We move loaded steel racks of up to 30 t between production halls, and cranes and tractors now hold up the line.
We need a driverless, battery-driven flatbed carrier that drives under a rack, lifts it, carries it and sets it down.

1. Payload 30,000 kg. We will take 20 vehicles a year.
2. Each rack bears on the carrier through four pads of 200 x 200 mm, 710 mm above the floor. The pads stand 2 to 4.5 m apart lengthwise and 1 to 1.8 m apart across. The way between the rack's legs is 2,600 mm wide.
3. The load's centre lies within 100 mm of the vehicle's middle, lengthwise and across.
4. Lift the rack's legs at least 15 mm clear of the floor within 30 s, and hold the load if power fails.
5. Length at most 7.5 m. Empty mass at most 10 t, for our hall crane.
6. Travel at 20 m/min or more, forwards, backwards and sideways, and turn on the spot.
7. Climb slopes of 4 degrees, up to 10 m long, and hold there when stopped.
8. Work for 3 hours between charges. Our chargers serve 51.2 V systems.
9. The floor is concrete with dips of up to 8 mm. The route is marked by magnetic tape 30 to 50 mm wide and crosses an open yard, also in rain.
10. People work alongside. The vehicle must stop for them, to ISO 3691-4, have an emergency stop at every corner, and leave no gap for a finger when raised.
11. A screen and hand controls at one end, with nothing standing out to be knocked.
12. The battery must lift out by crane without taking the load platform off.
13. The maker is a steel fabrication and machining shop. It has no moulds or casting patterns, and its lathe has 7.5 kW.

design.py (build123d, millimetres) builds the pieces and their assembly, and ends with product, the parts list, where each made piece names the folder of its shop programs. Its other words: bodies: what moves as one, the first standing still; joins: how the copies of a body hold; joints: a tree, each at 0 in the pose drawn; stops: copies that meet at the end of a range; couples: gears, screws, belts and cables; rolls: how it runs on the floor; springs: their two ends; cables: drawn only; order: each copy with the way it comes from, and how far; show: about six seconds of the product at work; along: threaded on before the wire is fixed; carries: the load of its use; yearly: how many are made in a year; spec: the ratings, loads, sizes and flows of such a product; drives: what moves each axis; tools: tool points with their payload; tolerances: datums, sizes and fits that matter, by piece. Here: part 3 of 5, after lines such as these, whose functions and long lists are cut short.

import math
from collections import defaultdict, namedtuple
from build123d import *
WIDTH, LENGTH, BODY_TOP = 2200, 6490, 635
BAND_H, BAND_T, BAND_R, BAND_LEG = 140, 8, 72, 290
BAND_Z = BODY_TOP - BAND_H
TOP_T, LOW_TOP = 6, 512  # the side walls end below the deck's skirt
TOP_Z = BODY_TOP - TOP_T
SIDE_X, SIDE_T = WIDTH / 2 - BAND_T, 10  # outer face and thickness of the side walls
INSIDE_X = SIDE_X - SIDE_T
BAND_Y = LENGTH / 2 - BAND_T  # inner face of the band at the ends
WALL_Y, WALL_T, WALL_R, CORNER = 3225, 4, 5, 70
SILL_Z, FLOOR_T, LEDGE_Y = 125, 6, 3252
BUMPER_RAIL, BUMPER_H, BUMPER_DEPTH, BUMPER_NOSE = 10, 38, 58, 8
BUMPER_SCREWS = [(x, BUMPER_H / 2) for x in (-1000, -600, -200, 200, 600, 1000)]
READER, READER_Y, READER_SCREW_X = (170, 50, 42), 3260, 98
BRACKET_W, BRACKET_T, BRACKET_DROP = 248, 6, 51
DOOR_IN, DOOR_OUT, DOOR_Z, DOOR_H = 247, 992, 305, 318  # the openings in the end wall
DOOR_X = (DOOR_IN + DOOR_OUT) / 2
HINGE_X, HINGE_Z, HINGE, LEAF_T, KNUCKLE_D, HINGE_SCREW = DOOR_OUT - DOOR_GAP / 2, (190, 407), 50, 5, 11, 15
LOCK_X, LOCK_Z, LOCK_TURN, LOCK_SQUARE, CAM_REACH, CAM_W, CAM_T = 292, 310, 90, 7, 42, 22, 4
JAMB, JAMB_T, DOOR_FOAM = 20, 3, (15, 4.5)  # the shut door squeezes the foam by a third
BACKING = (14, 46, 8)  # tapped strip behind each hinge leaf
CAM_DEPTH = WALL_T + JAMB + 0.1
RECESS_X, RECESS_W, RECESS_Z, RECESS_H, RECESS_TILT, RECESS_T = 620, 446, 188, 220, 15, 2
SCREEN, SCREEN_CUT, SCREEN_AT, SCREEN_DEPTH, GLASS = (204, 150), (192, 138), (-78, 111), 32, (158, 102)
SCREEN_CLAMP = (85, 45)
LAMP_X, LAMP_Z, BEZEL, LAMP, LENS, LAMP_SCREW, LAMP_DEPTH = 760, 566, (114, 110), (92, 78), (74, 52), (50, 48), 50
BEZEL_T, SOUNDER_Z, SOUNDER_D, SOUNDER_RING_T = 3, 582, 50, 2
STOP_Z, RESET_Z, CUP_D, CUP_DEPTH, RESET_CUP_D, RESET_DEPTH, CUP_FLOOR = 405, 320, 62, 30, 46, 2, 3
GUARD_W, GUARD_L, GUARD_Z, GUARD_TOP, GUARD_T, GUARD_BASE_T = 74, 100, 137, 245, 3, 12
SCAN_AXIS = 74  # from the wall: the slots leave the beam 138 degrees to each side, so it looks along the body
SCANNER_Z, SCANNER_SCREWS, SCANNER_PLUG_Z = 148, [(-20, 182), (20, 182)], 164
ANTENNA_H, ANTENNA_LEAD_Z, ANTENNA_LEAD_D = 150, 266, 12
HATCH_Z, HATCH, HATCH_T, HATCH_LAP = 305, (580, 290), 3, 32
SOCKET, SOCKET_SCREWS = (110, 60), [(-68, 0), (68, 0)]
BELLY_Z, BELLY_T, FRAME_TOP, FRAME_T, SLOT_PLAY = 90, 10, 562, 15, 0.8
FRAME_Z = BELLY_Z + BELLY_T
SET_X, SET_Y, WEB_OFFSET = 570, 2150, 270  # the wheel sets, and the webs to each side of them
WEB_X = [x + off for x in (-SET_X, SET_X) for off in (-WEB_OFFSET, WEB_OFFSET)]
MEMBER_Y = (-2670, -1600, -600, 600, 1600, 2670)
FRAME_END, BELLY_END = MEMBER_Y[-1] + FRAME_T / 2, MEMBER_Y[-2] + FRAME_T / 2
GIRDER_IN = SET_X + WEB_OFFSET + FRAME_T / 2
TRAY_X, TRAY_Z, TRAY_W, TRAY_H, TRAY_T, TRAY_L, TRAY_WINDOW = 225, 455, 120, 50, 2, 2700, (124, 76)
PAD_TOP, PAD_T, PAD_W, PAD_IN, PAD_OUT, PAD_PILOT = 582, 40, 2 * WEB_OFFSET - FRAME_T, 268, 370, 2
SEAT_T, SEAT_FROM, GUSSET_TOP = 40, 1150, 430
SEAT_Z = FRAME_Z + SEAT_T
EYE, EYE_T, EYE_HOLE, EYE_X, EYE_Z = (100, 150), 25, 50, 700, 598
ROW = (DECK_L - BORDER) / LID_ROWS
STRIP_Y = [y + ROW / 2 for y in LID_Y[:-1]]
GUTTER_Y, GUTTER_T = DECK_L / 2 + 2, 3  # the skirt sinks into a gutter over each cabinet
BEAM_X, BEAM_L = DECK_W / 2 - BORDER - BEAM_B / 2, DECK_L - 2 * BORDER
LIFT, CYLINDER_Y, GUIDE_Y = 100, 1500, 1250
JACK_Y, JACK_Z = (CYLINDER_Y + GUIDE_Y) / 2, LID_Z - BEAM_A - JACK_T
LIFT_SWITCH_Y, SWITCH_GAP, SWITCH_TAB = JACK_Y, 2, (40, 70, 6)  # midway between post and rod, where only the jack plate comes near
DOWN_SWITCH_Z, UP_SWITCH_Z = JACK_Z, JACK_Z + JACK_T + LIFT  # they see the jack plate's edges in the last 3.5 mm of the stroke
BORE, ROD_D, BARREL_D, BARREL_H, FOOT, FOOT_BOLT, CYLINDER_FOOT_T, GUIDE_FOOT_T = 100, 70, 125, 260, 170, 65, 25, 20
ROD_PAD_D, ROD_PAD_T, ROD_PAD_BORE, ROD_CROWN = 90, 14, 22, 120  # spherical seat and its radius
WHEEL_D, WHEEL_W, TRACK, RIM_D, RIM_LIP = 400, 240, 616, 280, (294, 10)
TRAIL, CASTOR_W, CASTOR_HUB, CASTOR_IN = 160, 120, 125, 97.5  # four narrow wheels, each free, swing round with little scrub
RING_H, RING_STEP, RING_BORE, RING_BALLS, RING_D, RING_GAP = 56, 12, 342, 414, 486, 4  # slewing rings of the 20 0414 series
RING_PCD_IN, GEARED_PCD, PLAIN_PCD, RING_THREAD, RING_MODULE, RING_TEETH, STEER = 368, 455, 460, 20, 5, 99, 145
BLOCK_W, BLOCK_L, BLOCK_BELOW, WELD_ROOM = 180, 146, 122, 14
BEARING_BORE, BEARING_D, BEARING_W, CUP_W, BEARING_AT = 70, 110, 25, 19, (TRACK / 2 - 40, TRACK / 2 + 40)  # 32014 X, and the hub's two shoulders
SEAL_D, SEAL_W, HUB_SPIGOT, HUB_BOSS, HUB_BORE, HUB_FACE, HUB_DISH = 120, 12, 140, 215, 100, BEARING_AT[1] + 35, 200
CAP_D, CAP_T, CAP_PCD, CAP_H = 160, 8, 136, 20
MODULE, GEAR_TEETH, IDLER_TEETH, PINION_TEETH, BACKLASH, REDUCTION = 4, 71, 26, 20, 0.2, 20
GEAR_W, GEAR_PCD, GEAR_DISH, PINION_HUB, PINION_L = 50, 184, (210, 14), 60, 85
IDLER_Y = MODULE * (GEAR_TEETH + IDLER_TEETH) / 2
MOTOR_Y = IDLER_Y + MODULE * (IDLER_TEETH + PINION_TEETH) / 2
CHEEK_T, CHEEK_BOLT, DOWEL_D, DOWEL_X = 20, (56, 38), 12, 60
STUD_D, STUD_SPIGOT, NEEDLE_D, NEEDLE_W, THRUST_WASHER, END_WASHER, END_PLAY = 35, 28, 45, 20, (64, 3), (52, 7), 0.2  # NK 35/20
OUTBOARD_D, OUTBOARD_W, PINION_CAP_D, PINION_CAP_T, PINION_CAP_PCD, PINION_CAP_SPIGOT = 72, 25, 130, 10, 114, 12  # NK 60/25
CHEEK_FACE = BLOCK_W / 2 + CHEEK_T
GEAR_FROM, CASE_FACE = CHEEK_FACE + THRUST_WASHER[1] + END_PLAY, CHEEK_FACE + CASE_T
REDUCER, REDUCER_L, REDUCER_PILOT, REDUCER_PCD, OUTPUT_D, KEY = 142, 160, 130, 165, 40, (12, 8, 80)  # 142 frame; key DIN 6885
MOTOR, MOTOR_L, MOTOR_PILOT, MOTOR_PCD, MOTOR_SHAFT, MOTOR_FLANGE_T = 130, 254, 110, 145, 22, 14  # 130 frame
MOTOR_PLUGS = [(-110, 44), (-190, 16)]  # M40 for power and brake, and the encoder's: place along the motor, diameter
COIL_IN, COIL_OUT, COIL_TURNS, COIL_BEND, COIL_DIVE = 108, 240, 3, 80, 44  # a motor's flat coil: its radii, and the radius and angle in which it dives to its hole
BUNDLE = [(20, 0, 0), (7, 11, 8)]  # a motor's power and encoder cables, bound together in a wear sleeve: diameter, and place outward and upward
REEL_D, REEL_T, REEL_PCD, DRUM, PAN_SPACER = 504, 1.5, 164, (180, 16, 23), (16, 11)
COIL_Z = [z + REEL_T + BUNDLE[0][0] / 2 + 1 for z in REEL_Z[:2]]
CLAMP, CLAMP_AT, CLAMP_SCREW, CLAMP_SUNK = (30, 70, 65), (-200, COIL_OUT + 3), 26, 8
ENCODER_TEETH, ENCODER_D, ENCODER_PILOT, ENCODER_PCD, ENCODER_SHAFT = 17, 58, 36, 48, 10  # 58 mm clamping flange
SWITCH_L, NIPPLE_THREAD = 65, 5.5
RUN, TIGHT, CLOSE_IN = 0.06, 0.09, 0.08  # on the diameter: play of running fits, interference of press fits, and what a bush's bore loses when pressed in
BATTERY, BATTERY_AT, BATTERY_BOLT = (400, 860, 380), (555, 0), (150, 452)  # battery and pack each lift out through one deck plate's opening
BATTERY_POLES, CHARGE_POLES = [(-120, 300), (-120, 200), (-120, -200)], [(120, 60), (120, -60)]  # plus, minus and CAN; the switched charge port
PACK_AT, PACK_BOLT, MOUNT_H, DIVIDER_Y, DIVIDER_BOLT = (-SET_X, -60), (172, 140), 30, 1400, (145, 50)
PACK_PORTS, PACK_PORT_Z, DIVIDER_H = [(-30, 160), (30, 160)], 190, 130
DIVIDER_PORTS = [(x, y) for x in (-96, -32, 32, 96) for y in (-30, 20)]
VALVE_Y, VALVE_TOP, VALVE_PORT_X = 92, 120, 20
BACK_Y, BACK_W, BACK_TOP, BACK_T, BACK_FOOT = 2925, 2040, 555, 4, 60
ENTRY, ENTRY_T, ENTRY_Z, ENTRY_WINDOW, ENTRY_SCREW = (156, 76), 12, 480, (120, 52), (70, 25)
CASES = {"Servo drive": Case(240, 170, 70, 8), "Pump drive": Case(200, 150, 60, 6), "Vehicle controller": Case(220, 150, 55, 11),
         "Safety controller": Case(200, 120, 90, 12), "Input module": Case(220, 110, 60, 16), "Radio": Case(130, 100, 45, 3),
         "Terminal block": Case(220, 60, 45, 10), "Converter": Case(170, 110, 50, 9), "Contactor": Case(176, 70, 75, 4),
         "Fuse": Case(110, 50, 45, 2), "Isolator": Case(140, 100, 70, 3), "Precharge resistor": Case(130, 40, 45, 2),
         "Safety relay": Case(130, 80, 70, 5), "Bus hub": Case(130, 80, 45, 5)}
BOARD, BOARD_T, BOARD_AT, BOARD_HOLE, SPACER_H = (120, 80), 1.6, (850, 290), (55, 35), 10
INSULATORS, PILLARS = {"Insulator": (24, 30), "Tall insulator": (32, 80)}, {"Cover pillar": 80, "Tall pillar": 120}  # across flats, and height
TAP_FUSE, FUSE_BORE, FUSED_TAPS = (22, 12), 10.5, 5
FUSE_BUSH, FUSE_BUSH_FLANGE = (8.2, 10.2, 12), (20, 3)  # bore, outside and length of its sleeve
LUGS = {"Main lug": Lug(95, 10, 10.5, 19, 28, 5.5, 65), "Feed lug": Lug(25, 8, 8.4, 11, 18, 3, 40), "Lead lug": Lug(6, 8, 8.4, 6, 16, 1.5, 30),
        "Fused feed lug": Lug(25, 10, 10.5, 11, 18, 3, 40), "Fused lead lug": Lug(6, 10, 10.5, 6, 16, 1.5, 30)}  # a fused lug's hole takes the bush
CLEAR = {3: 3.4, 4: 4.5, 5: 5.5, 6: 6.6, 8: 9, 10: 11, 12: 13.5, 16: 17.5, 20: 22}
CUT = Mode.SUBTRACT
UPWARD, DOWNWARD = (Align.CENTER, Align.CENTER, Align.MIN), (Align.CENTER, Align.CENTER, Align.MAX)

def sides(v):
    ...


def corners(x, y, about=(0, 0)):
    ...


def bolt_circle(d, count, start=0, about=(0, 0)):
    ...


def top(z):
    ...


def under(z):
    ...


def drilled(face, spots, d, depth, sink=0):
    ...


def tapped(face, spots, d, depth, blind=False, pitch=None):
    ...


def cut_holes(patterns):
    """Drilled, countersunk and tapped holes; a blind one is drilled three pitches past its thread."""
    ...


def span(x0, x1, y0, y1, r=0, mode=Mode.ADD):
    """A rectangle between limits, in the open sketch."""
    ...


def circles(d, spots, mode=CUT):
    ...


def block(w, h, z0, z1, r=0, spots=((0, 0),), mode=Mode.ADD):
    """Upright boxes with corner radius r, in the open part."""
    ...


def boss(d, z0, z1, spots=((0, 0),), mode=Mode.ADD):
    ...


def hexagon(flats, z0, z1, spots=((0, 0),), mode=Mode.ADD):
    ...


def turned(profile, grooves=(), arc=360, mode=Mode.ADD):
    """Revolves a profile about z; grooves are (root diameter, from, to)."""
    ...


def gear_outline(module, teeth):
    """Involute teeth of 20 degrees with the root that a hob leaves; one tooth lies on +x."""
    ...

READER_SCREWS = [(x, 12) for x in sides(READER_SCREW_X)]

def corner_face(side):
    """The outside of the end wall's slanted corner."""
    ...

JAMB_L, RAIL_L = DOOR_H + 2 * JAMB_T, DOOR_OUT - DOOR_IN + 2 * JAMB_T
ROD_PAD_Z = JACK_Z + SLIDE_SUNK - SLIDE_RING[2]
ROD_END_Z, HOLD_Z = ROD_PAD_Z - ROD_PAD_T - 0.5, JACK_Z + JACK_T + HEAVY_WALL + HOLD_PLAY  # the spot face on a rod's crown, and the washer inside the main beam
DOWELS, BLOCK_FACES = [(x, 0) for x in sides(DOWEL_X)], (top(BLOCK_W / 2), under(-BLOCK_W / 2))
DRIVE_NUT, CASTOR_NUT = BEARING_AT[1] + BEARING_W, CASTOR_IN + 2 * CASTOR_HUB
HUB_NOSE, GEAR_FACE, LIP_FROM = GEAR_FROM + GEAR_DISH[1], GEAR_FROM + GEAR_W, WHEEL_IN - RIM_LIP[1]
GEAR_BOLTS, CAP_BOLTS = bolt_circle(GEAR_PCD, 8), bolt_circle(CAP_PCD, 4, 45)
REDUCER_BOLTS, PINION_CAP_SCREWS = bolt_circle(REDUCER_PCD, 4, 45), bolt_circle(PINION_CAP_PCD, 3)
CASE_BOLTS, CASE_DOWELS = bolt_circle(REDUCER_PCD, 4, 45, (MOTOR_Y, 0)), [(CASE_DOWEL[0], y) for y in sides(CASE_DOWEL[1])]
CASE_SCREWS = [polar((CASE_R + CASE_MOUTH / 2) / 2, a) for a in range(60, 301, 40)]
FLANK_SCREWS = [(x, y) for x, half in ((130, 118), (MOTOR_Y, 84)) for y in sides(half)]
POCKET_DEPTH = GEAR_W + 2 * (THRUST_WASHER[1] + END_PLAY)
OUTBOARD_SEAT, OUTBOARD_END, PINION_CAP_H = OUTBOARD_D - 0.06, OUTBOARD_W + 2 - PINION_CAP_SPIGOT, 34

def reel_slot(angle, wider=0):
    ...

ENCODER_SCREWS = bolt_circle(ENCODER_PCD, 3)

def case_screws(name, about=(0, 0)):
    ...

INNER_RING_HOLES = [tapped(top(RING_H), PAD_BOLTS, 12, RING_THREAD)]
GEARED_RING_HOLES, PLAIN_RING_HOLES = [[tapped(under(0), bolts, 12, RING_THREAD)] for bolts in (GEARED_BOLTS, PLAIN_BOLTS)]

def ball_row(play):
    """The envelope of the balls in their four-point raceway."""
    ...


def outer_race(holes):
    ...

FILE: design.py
def make_inner_ring():
    with BuildPart() as ring:
        turned([(RING_BORE, RING_STEP, 1), (RING_BALLS - RING_GAP, RING_STEP), (RING_BALLS - RING_GAP, RING_H, 0.5), (RING_BORE, RING_H, 1)])
        turned(ball_row(0))
        cut_holes(INNER_RING_HOLES)
    return ring.part


def make_geared_ring():
    with BuildPart() as ring:
        extrude(gear_outline(RING_MODULE, RING_TEETH).rotate(Axis.Z, 90), RING_H - RING_STEP)
        outer_race(GEARED_RING_HOLES)
    return ring.part


def make_plain_ring():
    with BuildPart() as ring:
        boss(RING_D, 0, RING_H - RING_STEP)
        outer_race(PLAIN_RING_HOLES)
    return ring.part


MOTOR_BOLTS = bolt_circle(MOTOR_PCD, 4, 45)
REDUCER_HOLES = [tapped(top(0), REDUCER_BOLTS, 12, 20), tapped(under(-REDUCER_L), MOTOR_BOLTS, 8, 20)]
PINION_FROM = GEAR_FROM - BLOCK_W / 2  # from the reducer's face
OUTPUT_END = PINION_FROM + PINION_L - 0.5
OUTPUT_HOLES = [tapped(top(OUTPUT_END), [(0, 0)], 8, 18)]
KEY_AT = (OUTPUT_D / 2 - 5, 0, PINION_FROM + PINION_L / 2)
COLLAR_SCREW = Plane((20, 8, 21 - REDUCER_L), (1, 0, 0), (0, 1, 0))
COLLAR_HOLES = [tapped(COLLAR_SCREW.offset(-9), [(0, 0)], 6, 22)]


def make_reducer():
    with BuildPart() as case:
        block(REDUCER, REDUCER, -20, 0, 8)
        boss(REDUCER - 6, 42 - REDUCER_L, -20)
        block(MOTOR, MOTOR, -REDUCER_L, 42 - REDUCER_L, 10)
        turned([(0, 0), (REDUCER_PILOT, 0), (REDUCER_PILOT, 12, 1), (76, 12), (76, 19, 1), (0, 19)])
        turned([(0, -REDUCER_L), (MOTOR_PILOT, -REDUCER_L), (MOTOR_PILOT, 6 - REDUCER_L), (76, 6 - REDUCER_L), (76, 36 - REDUCER_L), (50.1, 36 - REDUCER_L), (50.1, -92), (112.1, -92), (112.1, -26), (50.1, -26), (50.1, 19), (0, 19)], mode=CUT)
        cut_holes([*REDUCER_HOLES, drilled(COLLAR_SCREW.offset(MOTOR / 2), [(0, 0)], 14, MOTOR / 2)])
    return case.part


def key_outline(plane):
    with BuildSketch(plane) as outline:
        SlotOverall(KEY[2], KEY[0], rotation=90)
    return outline.sketch


def make_reducer_output():
    """Planet carrier and keyed output shaft."""
    with BuildPart() as shaft:
        turned([(0, -91.9), (112, -91.9), (112, -26.1), (50, -26.1), (50, PINION_FROM), (OUTPUT_D, PINION_FROM), (OUTPUT_D, OUTPUT_END, 1), (0, OUTPUT_END)])
        boss(24.2, -92, -45, mode=CUT)
        extrude(key_outline(Plane(KEY_AT, (0, 1, 0), (1, 0, 0))), KEY[1], dir=(1, 0, 0), mode=CUT)
        cut_holes(OUTPUT_HOLES)
    return shaft.part


def make_reducer_input():
    """Sun shaft, with the clamping hub for the motor's shaft."""
    with BuildPart() as shaft:
        turned([(MOTOR_SHAFT, 10 - REDUCER_L, 1), (62, 10 - REDUCER_L), (62, 32 - REDUCER_L), (50, 32 - REDUCER_L), (50, -92), (24, -92), (24, -45.1), (0, -45.1),
                (0, 57 - REDUCER_L), (MOTOR_SHAFT, 57 - REDUCER_L)])
        block(40, 2, -REDUCER_L, 50 - REDUCER_L, spots=[(20, 0)], mode=CUT)
        cut_holes([*COLLAR_HOLES, drilled(COLLAR_SCREW, [(0, 0)], CLEAR[6], 8), drilled(COLLAR_SCREW.offset(30), [(0, 0)], 11, 30)])
    return shaft.part


def make_key():
    with BuildPart() as key:
        extrude(key_outline(Plane.YZ), KEY[1], dir=(1, 0, 0))
    return key.part


def make_motor():
    """Stator housing, brake, encoder cap and two sockets."""
    with BuildPart() as motor:
        block(MOTOR, MOTOR, -MOTOR_FLANGE_T, 0, 10)
        with BuildSketch(top(-MOTOR_FLANGE_T)):
            Rectangle(MOTOR, MOTOR)
            with Locations(*corners(MOTOR / 2, MOTOR / 2)):
                RectangleRounded(50, 50, 8, mode=CUT)
        extrude(amount=-160)
        turned([(0, 0), (MOTOR_PILOT, 0), (MOTOR_PILOT, 5, 0.5), (0, 5)])
        turned([(0, -MOTOR_L), (90, -MOTOR_L, 5), (90, 35 - MOTOR_L), (124, 35 - MOTOR_L, 3), (124, -170), (0, -170)])
        for z, d in MOTOR_PLUGS:
            with Locations(Plane((0, 55, z), z_dir=(0, 1, 0))):
                Cylinder(d / 2, 30, align=UPWARD)
        turned([(0, -235), (25.1, -235), (25.1, -205), (96, -205), (96, -190), (25.1, -190), (25.1, -160), (71, -160), (71, -24), (25.1, -24), (25.1, 5), (0, 5)], mode=CUT)
        boss(CLEAR[8], -MOTOR_FLANGE_T, 0, MOTOR_BOLTS, CUT)
    return motor.part


def make_motor_rotor():
    """Shaft, magnet rotor and brake disc."""
    with BuildPart() as rotor:
        turned([(0, -234), (25, -234), (25, -204.9), (94, -204.9), (94, -190.1), (25, -190.1), (25, -158), (70, -158), (70, -26), (25, -26), (25, 6), (MOTOR_SHAFT, 6), (MOTOR_SHAFT, 55, 1), (0, 55)])
    return rotor.part


ENCODER_HOLES = [tapped(under(0), [(x, -y) for x, y in ENCODER_SCREWS], 4, 9)]
ENCODER_H = 62

def make_encoder():
    with BuildPart() as case:
        turned([(0, -10), (ENCODER_PILOT, -10, 0.5), (ENCODER_PILOT, 0), (ENCODER_D, 0), (ENCODER_D, ENCODER_H - 12, 3), (14, ENCODER_H - 12), (14, ENCODER_H), (0, ENCODER_H)])
        turned([(0, -10), (ENCODER_SHAFT + RUN, -10), (ENCODER_SHAFT + RUN, 20), (40, 20), (40, 23), (0, 23)], mode=CUT)
        cut_holes(ENCODER_HOLES)
    return case.part


def make_encoder_shaft():
    with BuildPart() as shaft:
        turned([(0, -35), (ENCODER_SHAFT, -35, 0.5), (ENCODER_SHAFT, 20.1), (38, 20.1), (38, 22.9), (0, 22.9)])
        block(ENCODER_SHAFT, 2, -35, -12, spots=[(0, ENCODER_SHAFT / 2)], mode=CUT)
    return shaft.part


def make_proximity_switch():
    """Its face is at z = 0."""
    with BuildPart() as switch:
        turned([(0, 0), (12, 0, 0.5), (12, SWITCH_L - 12), (10, SWITCH_L - 12), (10, SWITCH_L), (0, SWITCH_L)])
    return switch.part


def make_switch_nut():
    with BuildPart() as nut:
        hexagon(17, 0, 4)
        boss(12, 0, 4, mode=CUT)
    return nut.part


PISTON_Z, PISTON_H = 35, 45
ROD_TOP, ROD_END = ROD_PAD_Z - ROD_PAD_T - SEAT_Z, ROD_END_Z - SEAT_Z
ROD_HOLES = [tapped(top(ROD_END), [(0, 0)], 12, 26)]


def make_cylinder():
    """Barrel with foot flange, gland, and the load-holding valve with its two G3/8 ports."""
    with BuildPart() as barrel:
        block(FOOT, FOOT, 0, CYLINDER_FOOT_T, 15)
        turned([(0, 0), (BARREL_D, 0), (BARREL_D, BARREL_H - 45), (BARREL_D + 10, BARREL_H - 45, 2), (BARREL_D + 10, BARREL_H, 3), (0, BARREL_H)])
        block(76, 56, 45, VALVE_TOP - 15, 3, [(0, 5 - VALVE_Y)])
        hexagon(22, VALVE_TOP - 15, VALVE_TOP, [(x, -VALVE_Y) for x in sides(VALVE_PORT_X)])
        boss(BORE, PISTON_Z, PISTON_Z + PISTON_H + LIFT, mode=CUT)
        boss(ROD_D + 0.1, PISTON_Z, BARREL_H, mode=CUT)
        boss(CLEAR[16], 0, CYLINDER_FOOT_T, corners(FOOT_BOLT, FOOT_BOLT), CUT)
    return barrel.part


def make_cylinder_rod():
    with BuildPart() as rod:
        with BuildSketch(Plane.XZ):
            with Locations((0, ROD_TOP - ROD_CROWN)):
                Circle(ROD_CROWN)
            span(0, ROD_D / 2, PISTON_Z, ROD_TOP - 30)
            span(0, ROD_D / 2, PISTON_Z, ROD_END, mode=Mode.INTERSECT)
            span(0, (BORE - 0.1) / 2, PISTON_Z, PISTON_Z + PISTON_H)
        revolve(axis=Axis.Z)
        cut_holes(ROD_HOLES)
    return rod.part


PACK_MOTOR_PLUG, PACK_VALVE_PLUGS = (0, 290, 190), [(-30, 112, 230), (30, 112, 230)]


def make_power_pack():
    """Tank with filler, pump block with two solenoid valves, and motor, on one foot."""
    with BuildPart() as pack:
        block(2 * PACK_BOLT[0] + 36, 2 * PACK_BOLT[1] + 60, 0, 6, 12)
        block(300, 320, 6, 250, 25, [(0, -75)])
        boss(56, 250, 280, [(80, -170)])
        block(150, 100, 6, PACK_PORT_Z - 15, 4, [(0, 135)])
        hexagon(24, PACK_PORT_Z - 15, PACK_PORT_Z, PACK_PORTS)
        boss(38, PACK_PORT_Z - 15, PACK_VALVE_PLUGS[0][2], [p[:2] for p in PACK_VALVE_PLUGS])
        with Locations(Plane((0, 185, 95), z_dir=(0, 1, 0))):
            Cylinder(72, 190, align=UPWARD)
        block(60, 60, 150, PACK_MOTOR_PLUG[2], 5, [PACK_MOTOR_PLUG[:2]])
        boss(CLEAR[10], 0, 6, corners(*PACK_BOLT), CUT)
    return pack.part


MOUNT_HOLES = [tapped(top(MOUNT_H), [(0, 0)], 10, 12)]


def make_rubber_mount():
    with BuildPart() as mount:
        turned([(0, -BELLY_T), (10, -BELLY_T, 1), (10, 0), (40, 0), (40, 4), (34, MOUNT_H / 2), (40, MOUNT_H - 4), (40, MOUNT_H), (0, MOUNT_H)])
        cut_holes(MOUNT_HOLES)
    return mount.part


DIVIDER_INLETS = [(x, -62) for x in sides(30)]


def make_flow_divider():
    """Four gear sections on one shaft, each with a relief and rephasing cartridge, and the return gallery."""
    with BuildPart() as divider:
        block(2 * DIVIDER_BOLT[0] + 34, 2 * DIVIDER_BOLT[1] + 40, 0, 10, 8)
        block(250, 130, 10, DIVIDER_H - 25, 6, [(0, -15)])
        block(58, 140, 10, DIVIDER_H - 15, 10, [(x, -12) for x, y in DIVIDER_PORTS[::2]])
        hexagon(22, DIVIDER_H - 15, DIVIDER_H, DIVIDER_PORTS + DIVIDER_INLETS)
        with BuildSketch(Plane.XZ.offset(-58)):
            with Locations(*[(x, DIVIDER_H / 2) for x, y in DIVIDER_PORTS[::2]]):
                RegularPolygon(12, 6, major_radius=False)
        extrude(amount=-30)
        boss(CLEAR[10], 0, 10, corners(*DIVIDER_BOLT), CUT)
    return divider.part


BATTERY_POLE_Z = BATTERY[2] + 20


def make_battery():
    with BuildPart() as battery:
        w, length, h = BATTERY
        block(w, 2 * BATTERY_BOLT[1] + 40, 0, 10, 10)
        block(w - 8, length - 8, 10, h - 25, 8)
        block(w, length, h - 25, h, 10)
        boss(34, h, BATTERY_POLE_Z, BATTERY_POLES + CHARGE_POLES)
        block(90, 12, h, h + 45, 0, [(0, y) for y in sides(length / 2 - 30)])  # lifting lugs
        with Locations((0, 0, h + 24)):
            Cylinder(12, length, rotation=(90, 0, 0), mode=CUT)
        boss(CLEAR[10], 0, 10, corners(*BATTERY_BOLT), CUT)
    return battery.part


SOCKET_HOLES = [tapped(top(0), SOCKET_SCREWS, 6, 10)]
SOCKET_DEPTH = 45


def make_charging_socket():
    with BuildPart() as socket:
        block(160, 76, -10, 0, 10)
        block(*SOCKET, -SOCKET_DEPTH, HATCH_T + 3, 6)
        block(SOCKET[0] - 10, SOCKET[1] - 10, -28, HATCH_T + 3, 4, mode=CUT)
        boss(18, -28, -4, [(x, 0) for x in sides(24)])
        cut_holes(SOCKET_HOLES)
    return socket.part


PLUG_DEPTH, PLUG_H = 30, 10


def plug_x(name, k):
    case = CASES[name]
    return (case.w - 32) * ((k + 0.5) / case.plugs - 0.5)


def case_body(name, r=4):
    """Mounting flange, housing, and a row of keyed sockets along the top."""
    case = CASES[name]
    block(case.w, case.h, 0, 4, 3)
    block(case.w - 28, case.h, 4, case.depth, r)
    block(min(30, (case.w - 32) / case.plugs - 3), PLUG_H + r, PLUG_DEPTH - 10, PLUG_DEPTH + 10, 0, [(plug_x(name, k), case.h / 2 + (PLUG_H - r) / 2) for k in range(case.plugs)])
    boss(CLEAR[4], 0, 4, case_screws(name), CUT)
    return case


def stud_face(name):
    """The top of a unit's last terminal, which takes a lead fuse."""
    case = CASES[name]
    return Plane((plug_x(name, case.plugs - 1), case.h / 2 + PLUG_H, PLUG_DEPTH), (1, 0, 0), (0, 1, 0))


STUD_HOLES = {name: [tapped(stud_face(name), [(0, 0)], 8, 24)] for name in ("Contactor", "Isolator")}


def finned(name):
    case = case_body(name)
    block(7, case.h, case.depth - 14, case.depth, 0, [(12 * k, 0) for k in range(-int(case.w / 24) + 2, int(case.w / 24) - 1)], CUT)


def sliced(name):
    """A row of plug-in slices."""
    case = case_body(name, 2)
    block(1.5, case.h, case.depth - 3, case.depth, 0, [((plug_x(name, k) + plug_x(name, k + 1)) / 2, 0) for k in range(case.plugs - 1)], CUT)


def make_servo_drive():
    with BuildPart() as unit:
        finned("Servo drive")
    return unit.part


def make_pump_drive():
    with BuildPart() as unit:
        finned("Pump drive")
    return unit.part


def make_converter():
    with BuildPart() as unit:
        finned("Converter")
    return unit.part


def make_precharge_resistor():
    with BuildPart() as unit:
        finned("Precharge resistor")
    return unit.part


def make_vehicle_controller():
    with BuildPart() as unit:
        finned("Vehicle controller")
    return unit.part


def make_safety_controller():
    with BuildPart() as unit:
        sliced("Safety controller")
    return unit.part


def make_input_module():
    with BuildPart() as unit:
        sliced("Input module")
    return unit.part


def make_terminal_block():
    with BuildPart() as unit:
        sliced("Terminal block")
    return unit.part


def make_safety_relay():
    with BuildPart() as unit:
        sliced("Safety relay")
    return unit.part


def make_bus_hub():
    with BuildPart() as unit:
        case_body("Bus hub")
    return unit.part


def make_radio():
    with BuildPart() as unit:
        case_body("Radio", 8)
    return unit.part


def make_contactor():
    with BuildPart() as unit:
        case = case_body("Contactor", 8)
        boss(56, case.depth, case.depth + 20)
        cut_holes(STUD_HOLES["Contactor"])
    return unit.part


def make_fuse():
    with BuildPart() as unit:
        case = case_body("Fuse")
        block(50, 26, case.depth, case.depth + 12, 3)
    return unit.part


def make_isolator():
    with BuildPart() as unit:
        case = case_body("Isolator", 8)
        boss(54, case.depth, case.depth + 10)
        block(14, 66, case.depth + 10, case.depth + 32, 5)
        cut_holes(STUD_HOLES["Isolator"])
    return unit.part


INSULATOR_STUD = 12
INSULATOR_HOLES = {name: [tapped(top(h), [(0, 0)], 6, 12)] for name, (flats, h) in INSULATORS.items()}


def make_insulator(name):
    with BuildPart() as post:
        flats, h = INSULATORS[name]
        hexagon(flats, 0, h)
        boss(6, -INSULATOR_STUD, 0)
        cut_holes(INSULATOR_HOLES[name])
    return post.part


def make_terminal_fuse():
    """Lies between busbar and cable lug; its element joins its two faces."""
    with BuildPart() as fuse:
        block(TAP_FUSE[0], TAP_FUSE[0], 0, TAP_FUSE[1], 2)
        boss(FUSE_BORE, 0, TAP_FUSE[1], mode=CUT)
    return fuse.part


def make_fuse_bush():
    """Its flange parts the lug from washer and nut, and its sleeve keeps lug and fuse off the live stud."""
    with BuildPart() as bush:
        (bore, d, length), (flange, t) = FUSE_BUSH, FUSE_BUSH_FLANGE
        turned([(bore, -length), (d, -length, 0.4), (d, 0), (flange, 0), (flange, t), (bore, t)])
    return bush.part


def barrel_height(lug):
    return lug.barrel / 2 + 0.5


def make_lug(name):
    """Crimped on its cable, which leaves along y."""
    with BuildPart() as piece:
        lug = LUGS[name]
        neck = lug.palm / 2 + 5
        with BuildSketch():
            Circle(lug.palm / 2)
            span(*sides(lug.palm / 2), 0, neck + 4)
            Circle(lug.hole / 2, mode=CUT)
        extrude(amount=lug.t)
        with Locations(Plane((0, neck, barrel_height(lug)), z_dir=(0, 1, 0))):
            Cylinder(lug.barrel / 2, lug.length - neck, align=UPWARD)
    return piece.part


def make_door_foam():
    """One strip, laid all round the door's frame."""
    with BuildPart() as strip:
        (width, t), w, h = DOOR_FOAM, DOOR_OUT - DOOR_IN - 2, DOOR_H - 2
        block(w, h, 0, t, 2)
        block(w - 2 * width, h - 2 * width, 0, t, mode=CUT)
    return strip.part


PILLAR_HOLES = {name: [tapped(top(h), [(0, 0)], 4, 8)] for name, h in PILLARS.items()}


def make_cover_pillar(name):
    with BuildPart() as pillar:
        hexagon(8, 0, PILLARS[name])
        boss(4, -BACK_T - 2, 0)
        cut_holes(PILLAR_HOLES[name])
    return pillar.part


def make_cable_entry(end, tray):
    """A split frame whose rubber inserts grip and seal each cable."""
    with BuildPart() as entry:
        block(*ENTRY, -ENTRY_T, 0, 5)
        boss(CLEAR[4], -ENTRY_T, 0, corners(*ENTRY_SCREW), CUT)
        for x, z, d in LANES[end, tray]:
            boss(d + 0.2, -ENTRY_T, 0, [((x - tray) * (1 if end == "front" else -1), z - ENTRY_Z)], CUT)
    return entry.part


def make_spacer():
    with BuildPart() as spacer:
        turned([(3.2, 0), (6, 0), (6, SPACER_H), (3.2, SPACER_H)])
    return spacer.part


def make_grommet(d, t):
    with BuildPart() as ring:
        lip = d + min(3, d / 12)
        turned([(d - 6, -2), (lip, -2), (lip, 0), (d, 0), (d, t), (d + 6, t), (d + 6, t + 2), (d - 6, t + 2)])
    return ring.part


def make_slot_grommet():
    """Lines a slot of the reel, with a flange above and a barb below."""
    with BuildPart() as ring:
        for wider, z, t in ((0.8, -1, 1), (0, 0, REEL_T), (3, REEL_T, 1)):
            extrude(reel_slot(0, wider).moved(Pos(0, 0, z)), t, dir=(0, 0, 1))
        extrude(reel_slot(0, -2), REEL_T + 1, both=True, mode=CUT)
    return ring.part


def make_cable_clamp():
    """Its stacked inserts grip both motors' cables at the heights of their coils."""
    with BuildPart() as clamp:
        w, length, h = CLAMP
        block(w, length, 0, h, 3)
        with BuildSketch(Plane.YZ):
            for d, out, up in BUNDLE:
                circles(d + 0.4, [(COIL_OUT + out - CLAMP_AT[1], z + up - PAD_TOP) for z in COIL_Z], Mode.ADD)
        extrude(amount=w, both=True, mode=CUT)
        for d, z in ((CLEAR[6], 0), (11, h - CLAMP_SUNK)):
            boss(d, z, h, [(0, y) for y in sides(CLAMP_SCREW)], CUT)
    return clamp.part


LAMP_FLANGE_T = 2


def make_lamp():
    with BuildPart() as lamp:
        block(BEZEL[0] + 3, BEZEL[1] + 3, 0, LAMP_FLANGE_T, 8)
        block(*LAMP, -LAMP_DEPTH, 0, 6)
        block(*LAMP, LAMP_FLANGE_T, LAMP_FLANGE_T + 2, 4)
        block(*LENS, -6, LAMP_FLANGE_T + 2, 4, mode=CUT)
        block(5, LAMP[1], -LAMP_DEPTH, 15 - LAMP_DEPTH, 0, [(x, 0) for x in (-33, -22, -11, 11, 22, 33)], CUT)
        boss(CLEAR[5], 0, LAMP_FLANGE_T, corners(*LAMP_SCREW), CUT)
    return lamp.part


def make_lamp_lens():
    """Fifteen collimators."""
    with BuildPart() as lens:
        block(*LENS, -6, -1, 4)
        with Locations((0, 0, -1)), GridLocations(14, 16, 5, 3):
            Cone(6.5, 3, 4, align=UPWARD)
    return lens.part


SHANK_L = 34


def shank(back=SHANK_L):
    """The M22 x 1 neck of a panel device, with its plug behind."""
    turned([(0, -back), (14, -back), (14, 8 - back), (22, 8 - back, 1), (22, 0), (0, 0)])


def make_sounder():
    with BuildPart() as sounder:
        shank()
        turned([(0, 0), (SOUNDER_D, 0), (SOUNDER_D, 6, 1), (SOUNDER_D - 8, 6), (SOUNDER_D - 12, 3), (0, 3)])
        boss(3, 1, 3, [(0, 0), *bolt_circle(18, 6)], CUT)
    return sounder.part


def make_push_button():
    with BuildPart() as button:
        shank()
        turned([(0, 0), (25, 0), (25, 3, 1), (18, 3), (18, 2), (17, 2), (17, 4, 0.5), (0, 4)])
    return button.part


def make_selector():
    with BuildPart() as knob:
        shank()
        turned([(0, 0), (29, 0), (29, 10, 2), (0, 10)])
        block(8, 26, 10, 22, 3)
    return knob.part


def make_stop_button():
    with BuildPart() as button:
        shank()
        turned([(0, 0), (30, 0), (30, 8), (22, 8), (22, 17), (44, 17), (44, 26, 1), (30, CUP_DEPTH), (0, CUP_DEPTH + 1)])
    return button.part


def make_panel_nut():
    with BuildPart() as nut:
        hexagon(26, 0, 4)
        boss(22, 0, 4, mode=CUT)
    return nut.part


PANE = (GLASS[0] - 3, GLASS[1] - 3)
SCREEN_HOLES = [tapped(under(-SCREEN_DEPTH), corners(*SCREEN_CLAMP), 4, 10)]


def make_screen():
    with BuildPart() as screen:
        block(*SCREEN, 0, 6, 5)
        chamfer(screen.edges().group_by(Axis.Z)[-1], 1.5)
        block(SCREEN_CUT[0] - 1, SCREEN_CUT[1] - 1, -SCREEN_DEPTH, 0, 2)
        block(*GLASS, 1, 6, 2, mode=CUT)
        boss(3, 5, 6, [(GLASS[0] / 2 + 11, y) for y in (0, 12, 24)], CUT)  # status lamps
        cut_holes(SCREEN_HOLES)
    return screen.part


def make_screen_glass():
    with BuildPart() as glass:
        block(*PANE, 2, 4.5, 1)
    return glass.part


def make_screen_gasket():
    with BuildPart() as gasket:
        block(*GLASS, 1, 4.5, 2)
        block(*PANE, 2, 4.5, 1, mode=CUT)
    return gasket.part


def make_screen_clamp():
    """Screwed to the screen's back, its leg bears on the panel."""
    with BuildPart() as clamp:
        block(28, 14, -SCREEN_DEPTH - 3, -SCREEN_DEPTH, 0, [(7, 0)])
        block(6, 14, -SCREEN_DEPTH, -RECESS_T, 0, [(18, 0)])
        boss(CLEAR[4], -SCREEN_DEPTH - 3, -SCREEN_DEPTH, mode=CUT)
    return clamp.part


SCANNER_HOLES = [tapped(under(0), [(x, SCANNER_Z - z) for x, z in SCANNER_SCREWS], 5, 12)]
SCANNER, SCANNER_HEAD = (60, 44, 84), 44


def make_scanner():
    """Stands on y = 0 with its back on z = 0."""
    with BuildPart() as scanner:
        with BuildSketch(Plane.XZ):
            span(*sides(SCANNER[0] / 2), 0, SCANNER[2], 5)
        extrude(amount=-SCANNER[1])
        block(SCANNER[0] - 10, SCANNER_HEAD, 0, 18, 0, [(0, SCANNER[1] + SCANNER_HEAD / 2)])
        boss(14, -12, 0, [(0, SCANNER_PLUG_Z - SCANNER_Z)])
        cut_holes(SCANNER_HOLES)
    return scanner.part


def make_scanner_window():
    with BuildPart() as window:
        with Locations(Plane((0, SCANNER[1], SCAN_AXIS - GUARD_BASE_T), z_dir=(0, 1, 0))):
            Cone(22, 26, SCANNER_HEAD, align=UPWARD)
    return window.part


ANTENNA_WHIP, MAGNET = (-14, -22), (40, 7)


def make_antenna():
    with BuildPart() as antenna:
        block(46, 66, 0, 22, 10)
        fillet(antenna.edges().group_by(Axis.Z)[-1], 4)
        for d, z0, z1 in ((9, 22, 34), (3, 34, ANTENNA_H), (8, 74, 94), (6, ANTENNA_H - 10, ANTENNA_H)):
            boss(d, z0, z1, [ANTENNA_WHIP])
        boss(MAGNET[0], 0, MAGNET[1], mode=CUT)
    return antenna.part


def make_antenna_magnet():
    with BuildPart() as magnet:
        boss(MAGNET[0], 0, MAGNET[1])
    return magnet.part


CARRIER = (10, 26)
CARRIER_HOLES = [tapped(under(0), [(x, -y) for x, y in BUMPER_SCREWS], 6, CARRIER[0])]


def carrier_rail(mode):
    """A T that the rubber's foot is drawn over."""
    block(WIDTH - 20, CARRIER[1] - 10, 0, CARRIER[0], 0, [(0, BUMPER_H / 2)], mode)
    block(WIDTH - 20, CARRIER[1], CARRIER[0] - 3, CARRIER[0], 0, [(0, BUMPER_H / 2)], mode)


def make_bumper_carrier():
    with BuildPart() as rail:
        carrier_rail(Mode.ADD)
        cut_holes(CARRIER_HOLES)
    return rail.part


def make_bumper():
    """Hollow rubber profile round a switch strip, its ends sealed."""
    with BuildPart() as edge:
        with BuildSketch(Plane.YZ) as section:
            Polygon((0, 0), (BUMPER_H, 0), (BUMPER_H, BUMPER_DEPTH - 24), (BUMPER_H - 3, BUMPER_DEPTH), (14, BUMPER_DEPTH), (0, 20), align=None)
            fillet(section.vertices().filter_by(lambda v: v.Y > 1), BUMPER_NOSE)
        extrude(amount=WIDTH / 2, both=True)
        carrier_rail(CUT)
        with Locations((0, BUMPER_H / 2 + 3, 34)):
            Cylinder(10, WIDTH - 20, rotation=(0, 90, 0), mode=CUT)
    return edge.part


def make_tape_reader():
    with BuildPart() as reader:
        block(*READER[:2], -READER[2], 0, 3)
        block(2 * READER_SCREW_X + 16, 20, -4, 0, 3, [(0, READER_SCREWS[0][1])])
        boss(CLEAR[5], -4, 0, READER_SCREWS, CUT)
    return reader.part


def hinge_leaf(side):
    block(HINGE / 2, HINGE, 0, LEAF_T, 2, [(side * HINGE / 4, 0)])
    cut_holes([drilled(top(LEAF_T), [(side * HINGE_SCREW, y) for y in sides(HINGE_SCREW)], CLEAR[5], LEAF_T, sink=11.2)])


def knuckle(d, length, places=(0,), mode=Mode.ADD):
    with Locations(*[(0, y, KNUCKLE_D / 2) for y in places]):
        Cylinder(d / 2, length, rotation=(90, 0, 0), mode=mode)


def make_fixed_leaf():
    """With the pin."""
    with BuildPart() as leaf:
        hinge_leaf(1)
        knuckle(KNUCKLE_D - 0.4, HINGE)
        knuckle(KNUCKLE_D + 0.4, 20.2, mode=CUT)
        knuckle(5, HINGE)
    return leaf.part


def make_door_leaf():
    with BuildPart() as leaf:
        hinge_leaf(-1)
        knuckle(KNUCKLE_D + 0.4, 16, sides(18), CUT)
        knuckle(KNUCKLE_D - 0.4, 20)
        knuckle(5.1, HINGE, mode=CUT)
    return leaf.part


LOCK_BACK = 18
PLUG_HOLES = [tapped(under(0.1 - CAM_DEPTH - CAM_T), [(0, 0)], 4, 10)]


def make_lock_barrel():
    with BuildPart() as barrel:
        turned([(15.1, -LOCK_BACK), (22, -LOCK_BACK, 0.5), (22, 0), (31, 0), (31, 3), (25, 7), (17.1, 7), (17.1, 4), (15.1, 4)])
        turned([(0, -LOCK_BACK), (19, -LOCK_BACK), (19, 3 - LOCK_BACK), (0, 3 - LOCK_BACK)], arc=LOCK_TURN + 20, mode=CUT)  # room for the plug's stop lug
    return barrel.part


def make_lock_plug():
    """With its key, the ring and the spare key."""
    with BuildPart() as plug:
        turned([(0, -CAM_DEPTH), (15, -CAM_DEPTH), (15, 4.1), (17, 4.1), (17, 7), (0, 7)])
        turned([(0, -LOCK_BACK), (18.6, -LOCK_BACK), (18.6, 2.9 - LOCK_BACK), (0, 2.9 - LOCK_BACK)], arc=20)
        block(LOCK_SQUARE, LOCK_SQUARE, 0.1 - CAM_DEPTH - CAM_T, -CAM_DEPTH)
        with BuildSketch(Plane.YZ):
            span(-4, 4, 6, 14)
            span(-11, 11, 12, 34, 7)
        extrude(amount=1, both=True)
        with Locations((0, -12, 28)):
            Torus(12, 0.8)
        with BuildSketch(Plane.YZ):
            span(-42, -20, 17, 39, 7)
            span(-72, -40, 24, 32, 2)
        extrude(amount=1, both=True)
        cut_holes(PLUG_HOLES)
    return plug.part


# ================================================================ fasteners
def make_cap_screw(d, length):
    head, key = {3: (5.5, 2.5), 4: (7, 3), 5: (8.5, 4), 6: (10, 5), 8: (13, 6), 10: (16, 8), 12: (18, 10), 16: (24, 14)}[d]
    with BuildPart() as screw:
        turned([(0, -length), (d, -length, min(0.6, 0.12 * d)), (d, 0), (head, 0), (head, d, d / 10), (0, d)])
        hexagon(key, 0.45 * d, d, mode=CUT)
    return screw.part


def make_button_screw(d, length):
    head, key = {3: (5.7, 2), 4: (7.6, 2.5), 5: (9.5, 3), 6: (10.5, 4), 8: (14, 5)}[d]
    with BuildPart() as screw:
        turned([(0, -length), (d, -length, min(0.6, 0.12 * d)), (d, 0), (head, 0), (head, 0.08 * d), (0.9 * head, 0.22 * d), (0.45 * head, 0.55 * d), (0, 0.55 * d)])
        hexagon(key, 0.2 * d, d, mode=CUT)
    return screw.part


def make_flush_screw(d, length):
    with BuildPart() as screw:
        turned([(0, -length), (d, -length, d / 10), (d, -0.62 * d), (2.24 * d, 0), (0, 0)])
        hexagon(0.62 * d, -0.44 * d, 0, mode=CUT)
    return screw.part


def make_bolt(d, length):
    flats, height = {8: (13, 5.3), 10: (16, 6.4)}[d]
    with BuildPart() as bolt:
        turned([(0, -length), (d, -length, 0.6), (d, 0), (0, 0)])
        hexagon(flats, 0, height)
    return bolt.part


def make_set_screw(d, length):
    with BuildPart() as screw:
        turned([(0, -length), (d, -length, 0.6), (d, 0), (0, 0)])
        hexagon(d / 2, -0.4 * length, 0, mode=CUT)
    return screw.part


def make_dowel():
    with BuildPart() as pin:
        turned([(0, 0), (DOWEL_D, 0, 0.6), (DOWEL_D, 2 * CHEEK_T, 0.6), (0, 2 * CHEEK_T)])
    return pin.part


def make_nut(d, flats, height, collar=0):
    with BuildPart() as nut:
        hexagon(flats, 0, height)
        if collar:
            boss(flats - 1.4, height, height + collar)
        boss(d, 0, height + collar, mode=CUT)
    return nut.part


def make_washer(bore, d, t):
    with BuildPart() as washer:
        turned([(bore, 0), (d, 0), (d, t), (bore, t)])
    return washer.part


# ================================================================ where each copy stands, in the order of assembly
PLACES, BODIES = defaultdict(list), defaultdict(list)
JOINS, JOINTS, STOPS, COUPLES, SPRINGS, DRIVES, ROLLING, CABLES = [], [], [], [], [], [], [], []
UP, DOWN, X, Y = (0, 0, 1), (0, 0, -1), (1, 0, 0), (0, 1, 0)
HERE, FLIP = Location(), Rot(180, 0, 0)
ACROSS, FACING = Plane.YZ.location, Plane.XZ.location  # plates that stand along the body, and across it
HALVES = {"front": HERE, "rear": Rot(0, 0, 180)}  # the far end is laid out as the control end
SCREW_KINDS = {"Screw": "ISO4762", "Button screw": "ISO7380", "Flush screw": "ISO10642", "Set screw": "ISO4026", "Bolt": "ISO4017"}


def point(frame, *p):
    return (frame * Pos(*p)).position


def direction(frame, v):
    return point(frame, *v) - frame.position


def listed(v):
    return [round(c, 3) for c in v]


def place_of(copy):
    piece, _, number = copy.rpartition("-")
    return PLACES[piece][int(number) - 1]


def join(how, firsts, seconds):
    JOINS.extend([a, b, how] for a in firsts for b in seconds)


class Bench:
    """Steps of assembly, in a frame and on a body."""

    def __init__(self, frame=HERE, body="chassis", steps=None):
        self.frame, self.body, self.steps = frame, body, [] if steps is None else steps

    def at(self, frame=HERE, body=None):
        return Bench(self.frame * frame, body or self.body, self.steps)

    def aside(self, frame=HERE, body=None):
        return Bench(self.frame * frame, body or self.body)

    def copy(self, piece, place, body=None):
        PLACES[piece].append(self.frame * place)
        name = f"{piece}-{len(PLACES[piece])}"
        BODIES[body or self.body].append(name)
        return name

    def step(self, names, way, travel, path=None):
        move = {"path": [listed(direction(self.frame, leg)) for leg in path]} if path else {"from": listed(direction(self.frame, way)), "travel": travel}
        self.steps.append({"put": names, **move})
        return names

    def put(self, piece, *places, way=None, travel=150, path=None, **joins):
        """Copies come in along a path, along way, or else along their own z."""
        places = places or (HERE,)
        names = self.step([self.copy(piece, p) for p in places], way or direction(places[0], UP), travel, path)
        for how, others in joins.items():
            join(how, names, others)
        return names

    def unit(self, parts, place=HERE, way=None, travel=150):
        """The parts of one bought unit, each with its body."""
        return self.step([self.copy(piece, place, body) for piece, body in parts.items()], way or direction(place, UP), travel)

    def screws(self, size, spots, z, back=False, path=None):
        """Screws whose heads bear at z, from above or from the back."""
        return self.put(size, *[Pos(x, y, z) * (FLIP if back else HERE) for x, y in spots], travel=int(size.rpartition("x")[2]) + 20, path=path)

    def fit(self, name, bench, way=UP, travel=150, path=None):
        self.steps.append({"group": name, "steps": bench.steps})
        self.step(["@" + name], way, travel, path)

    def joint(self, name, kind, on, at, axis, limits=None, stops=(), **more):
        JOINTS.append({"name": name, "type": kind, "on": on, "moves": name, "at": listed(point(self.frame, *at)), "axis": listed(direction(self.frame, axis)), **more})
        if limits:
            JOINTS[-1]["range"] = list(limits)
            STOPS.extend({"joint": name, "at": end, "between": list(pair)} for end, pair in zip(limits, stops))

    def panel_device(self, piece, place, thickness):
        name, = self.put(piece, place)
        self.put("Panel nut", place * Pos(0, 0, -thickness) * FLIP, travel=50)
        return name


def pad_frame(half, x):
    return half * Pos(x, -SET_Y, 0) * Rot(0, 0, 180)


def wall_frame(half):
    return half * Pos(0, WALL_T - WALL_Y, 0) * FACING


INNER_DIAPHRAGM = Pos(0, -PAD_IN, 0) * FACING

def weld_chassis(line):
    """MIG fillet welds throughout; the frame is then stress relieved, its ring seats are milled on a gantry, and it is painted."""
    belly = line.put("Belly plate", Pos(0, 0, BELLY_Z))
    webs = line.put("Web", *[Pos(x - FRAME_T / 2, 0, 0) * ACROSS for x in WEB_X], way=UP, travel=500, weld=belly)
    members = [line.put("Low cross member" if abs(y) < ROW else "Cross member", Pos(0, y + FRAME_T / 2, 0) * FACING, way=UP, travel=600, weld=webs)[0] for y in MEMBER_Y]
    join("weld", belly, members[1:-1])
    frames, inside = {}, defaultdict(list)
    for end, half in HALVES.items():
        bench, way = line.at(half), 1 if end == "front" else -1
        for side, its_webs in zip(sides(1), (webs[::way][:2], webs[::way][:1:-1])):
            outer, member = its_webs[:1], members[::way][1:2]
            seat = Pos(-BEAM_X, -JACK_Y, FRAME_Z) * Rot(0, 0, 180) if side < 0 else Pos(BEAM_X, -JACK_Y, SEAT_Z) * FLIP
            inside[side * way] += bench.put("Cylinder seat", seat, way=UP, travel=600, weld=outer + member)
            inside[side * way] += bench.put("Gusset", Pos(side * (INSIDE_X + GIRDER_IN) / 2, FRAME_T - SEAT_FROM, 0) * FACING, way=UP, travel=600, weld=outer + belly)
            bay = line.at(pad_frame(half, side * SET_X))
            pad = bay.put("Wheel pad", Pos(0, 0, PAD_TOP - PAD_T), weld=its_webs)
            bay.put("Diaphragm", INNER_DIAPHRAGM, Pos(0, PAD_OUT + FRAME_T, 0) * FACING, way=UP, travel=300, weld=its_webs + pad)
            bench.put("Hoisting eye", Pos(side * EYE_X, FRAME_T + EYE_T - BELLY_END, EYE_Z) * FACING, way=UP, travel=300, weld=member)
            bench.put("Rest pad", *[Pos(side * (SET_X + WEB_OFFSET), y, z) for y, z in zip(STRIP_Y, (FRAME_TOP, LOW_TOP))], weld=outer)
    line.put("Switch tab", Pos(GIRDER_IN, LIFT_SWITCH_Y, UP_SWITCH_Z) * ACROSS, way=UP, weld=webs[-1:])
    for half, passed in zip(HALVES.values(), (members[:3], members[3:])):
        line.at(half).put("Cable tray", *[Pos(x, -TRAY_L / 2 - 1, TRAY_Z) * Rot(0, 0, 90) for x in sides(TRAY_X)], way=(0, -1, 0), travel=TRAY_L + 100, weld=passed)
    walls = [line.at(turn).put("Side wall", Pos(INSIDE_X, 0, 0) * ACROSS, weld=members + belly + inside[side])[0] for side, turn in zip((1, -1), HALVES.values())]
    bands = []
    for (end, half), bulkhead in zip(HALVES.items(), (members[:1], members[-1:])):
        bench = line.at(half)
        cheeks = [bench.put("Cabinet side", Pos(side * (SIDE_X - SIDE_T / 2) - SIDE_T / 2, 0, 0) * ACROSS, way=(0, -1, 0), weld=[wall])[0]
                  for side, wall in zip((1, -1), walls if end == "front" else walls[::-1])]
        floor = bench.put("Cabinet floor", Pos(0, -WALL_Y, SILL_Z - FLOOR_T), way=(0, -1, 0), travel=700, weld=cheeks + bulkhead)
        portal = line.at(backplate_frame(half)).put("Cabinet portal", Pos(0, 0, BACK_T), way=Y, travel=600, weld=floor + cheeks)
        gutter = bench.put("Gutter", Pos(0, -GUTTER_Y - GUTTER_T, LOW_TOP), weld=portal + cheeks)
        rail = bench.put("Bumper rail", Pos(0, BUMPER_RAIL - LEDGE_Y, SILL_Z - BUMPER_H) * FACING, weld=floor)
        bench.put("Reader bracket", reader_place(), way=DOWN, weld=rail)
        face = line.aside(wall_frame(half))
        wall = face.put("End wall")
        face.put("Cover frame", Pos(0, DOOR_Z, -WALL_T), way=DOWN, weld=wall)
        for side in sides(1):
            opening = face.at(Pos(side * DOOR_X, DOOR_Z, -JAMB))
            jambs = opening.put("Door jamb", *[Rot(0, 0, a) * Pos(0, -RAIL_L / 2, 0) for a in (90, 270)], way=DOWN, weld=wall)
            frames[end, side] = jambs + opening.put("Door rail", *[Rot(0, 0, a) * Pos(0, -JAMB_L / 2, 0) for a in (0, 180)], way=DOWN, weld=wall)
            face.put("Guard base", corner_face(side).location * Pos(0, GUARD_Z, 0), weld=wall)  # along its top and bottom edges
            face.put("Hinge backing", *[Pos(side * (HINGE_X + HINGE_SCREW), z, -BACKING[2]) for z in HINGE_Z], way=DOWN, weld=wall)
        bench.fit(f"{end} wall", face, (0, -1, 0), 200)
        join("weld", wall, floor)
        soffit = bench.put("Soffit", Pos(0, -BAND_Y, BAND_Z), weld=wall)
        bands += bench.put("Band end", Pos(0, -BAND_Y, BAND_Z) * FACING, travel=400, weld=soffit + cheeks)
        bench.put("Band top", Pos(0, -BAND_Y, TOP_Z), weld=bands[-1:] + cheeks + gutter)
    for wall, turn in zip(walls, HALVES.values()):
        line.at(turn).put("Band side", Pos(SIDE_X + BAND_T / 2, 0, BAND_Z + BAND_H / 2) * ACROSS, weld=[wall, *bands])
    return frames


def reader_place():
    return Pos(0, READER[1] / 2 - READER_Y, SILL_Z - BUMPER_H - BRACKET_T)


def fit_gearing(side, wheel, rocker_block):
    """The gear case of one driven wheel, built with its gearmotor and packed with grease; gives the copies that its couples and cables need."""
    pinion, idler, rotor = f"{wheel} pinion", f"{wheel} idler", f"{wheel} rotor"
    side.put("Dowel", *[Pos(x, y, BLOCK_W / 2 - CHEEK_T) for x, y in DOWELS], travel=400, press=rocker_block)
    box = side.aside()
    cheek = box.put("Gear cheek", Pos(0, 0, BLOCK_W / 2))
    box.put("Idler stud", Pos(IDLER_Y, 0, CHEEK_FACE), press=cheek)
    box.put("Grease nipple", Pos(IDLER_Y, 0, BLOCK_W / 2) * FLIP)
    box.put("Dowel", *[Pos(x, y, BLOCK_W / 2) for x, y in CASE_DOWELS], press=cheek)
    flange = Pos(MOTOR_Y, 0, BLOCK_W / 2)
    gearmotor = box.aside(flange)
    _, output, sun = gearmotor.unit({"Reducer": None, "Reducer output": pinion, "Reducer input": rotor})
    motor = gearmotor.unit({"Motor": None, "Motor rotor": rotor}, Pos(0, 0, -REDUCER_L), DOWN)
    gearmotor.at(body=rotor).put("Screw M6x20", COLLAR_SCREW.location, travel=120)
    join("clamp", [sun], motor[1:])
    gearmotor.screws("Screw M8x30", MOTOR_BOLTS, -REDUCER_L - MOTOR_FLANGE_T, back=True)
    gearmotor.at(body=pinion).put("Key", Pos(*KEY_AT), way=X, travel=80)
    box.fit(f"{wheel} gearmotor", gearmotor, DOWN, 200)
    shaft = box.at(flange * Pos(0, 0, PINION_FROM), pinion)
    first, = shaft.put("Pinion")
    shaft.put("Gear washer", Pos(0, 0, PINION_L))
    shaft.screws("Flush screw M8x20", [(0, 0)], PINION_L + END_WASHER[1])
    box.put("Thrust washer", Pos(IDLER_Y, 0, CHEEK_FACE))
    loose = box.aside(Pos(IDLER_Y, 0, GEAR_FROM), idler)
    second = loose.put("Idler gear", Rot(0, 0, 180 / IDLER_TEETH))
    for way, z in ((DOWN, 2), (UP, GEAR_W - NEEDLE_W - 2)):
        loose.put("Needle bearing", Pos(0, 0, z), way=way, press=second)
    box.fit(f"{wheel} idler gear", loose)
    box.put("Thrust washer", Pos(IDLER_Y, 0, CHEEK_FACE + POCKET_DEPTH - THRUST_WASHER[1]))
    box.put("Gear case", Pos(0, 0, CHEEK_FACE))  # on flange sealant, as is its cap
    box.screws("Screw M12x110", CASE_BOLTS, CASE_FACE)
    box.screws("Flush screw M6x35", CASE_SCREWS, BLOCK_W / 2, back=True)
    box.screws("Flush screw M8x35", FLANK_SCREWS, BLOCK_W / 2, back=True)
    cap = box.aside(Pos(MOTOR_Y, 0, CASE_FACE))
    cap.put("Outboard bearing", Pos(0, 0, OUTBOARD_END - OUTBOARD_W), way=DOWN, press=cap.put("Pinion cap"))
    box.fit(f"{wheel} pinion bearing", cap)
    box.at(Pos(MOTOR_Y, 0, CASE_FACE)).screws("Screw M6x20", PINION_CAP_SCREWS, PINION_CAP_T)
    side.fit(f"{wheel} gear case", box, UP, 750)
    side.screws("Screw M12x40", corners(*CHEEK_BOLT), CHEEK_FACE)
    return first, second[0], output, sun, motor


def wheel_joint(side, name, z, along=0):
    side.joint(name, "hinge", side.body, (along, 0, z), UP if direction(side.frame, UP).X > 0 else DOWN)


def fit_drive_wheel(side, wheel, gearing):
    hub = side.aside(body=wheel)
    body = hub.put("Hub")
    tyre, = hub.put("Tyre", travel=300, press=body)
    for seat in (Pos(0, 0, BEARING_AT[0]) * FLIP, Pos(0, 0, BEARING_AT[1])):
        join("press", hub.unit({"Bearing cup": None, "Bearing cone": side.body}, seat, travel=200)[:1], body)
    hub.put("Lip seal", Pos(0, 0, HUB_NOSE), way=DOWN, press=body)  # its rubber rim is 0.3 oversize as sold, and drawn as fitted
    hub.put("V-ring", way=DOWN, press=body)  # its bore is 270 as sold, and drawn as stretched onto the hub
    gear, = hub.put("Wheel gear", Pos(0, 0, GEAR_FROM), way=DOWN)
    hub.screws("Screw M12x60", GEAR_BOLTS, HUB_NOSE, back=True)
    side.fit(f"{wheel} hub", hub, UP, 350)
    side.put("Locknut", Pos(0, 0, DRIVE_NUT))
    side.at(body=wheel).put("Hub cap", Pos(0, 0, HUB_FACE))
    side.at(body=wheel).screws("Screw M8x20", CAP_BOLTS, HUB_FACE + CAP_T)
    wheel_joint(side, wheel, TRACK / 2)
    ROLLING.append([wheel, tyre])
    pinion, idler, output, sun, motor = gearing
    for name, y in (("idler", IDLER_Y), ("pinion", MOTOR_Y), ("rotor", MOTOR_Y)):
        wheel_joint(side, f"{wheel} {name}", GEAR_FROM, y)
    COUPLES.append({"follows": f"{wheel} idler", "drive": wheel, "ratio": -GEAR_TEETH / IDLER_TEETH, "between": [idler, gear]})
    COUPLES.append({"follows": f"{wheel} pinion", "drive": f"{wheel} idler", "ratio": -IDLER_TEETH / PINION_TEETH, "between": [pinion, idler]})
    COUPLES.append({"follows": f"{wheel} rotor", "drive": f"{wheel} pinion", "ratio": REDUCTION, "between": [sun, output], "unit": True})
    # 19 N m at 1500 rpm, through 71:1 at 86 %; twice that for short times. Peak and brake put 760 and 640 N m on the reducer.
    DRIVES.append({"joint": wheel, "by": motor, "rated": 1160, "peak": 2320, "speed": 126, "brake": True})


def fit_castor_wheels(side, name):
    for k, place in enumerate(("inner", "outer")):
        wheel, z = f"{name} {place}", CASTOR_IN + (k + 0.5) * CASTOR_HUB
        tread, _ = side.unit({"Castor wheel": wheel, "Castor wheel sleeve": None}, Pos(0, 0, z), travel=300)
        wheel_joint(side, wheel, z)
        ROLLING.append([wheel, tread])
    side.put("Locknut", Pos(0, 0, CASTOR_NUT))


def sprung(copy, bench, at, low, high, swivel):
    SPRINGS.append({"copy": copy, "from": [bench.body, listed(point(bench.frame, *at, low))], "to": [swivel, listed(point(bench.frame, *at, high))]})
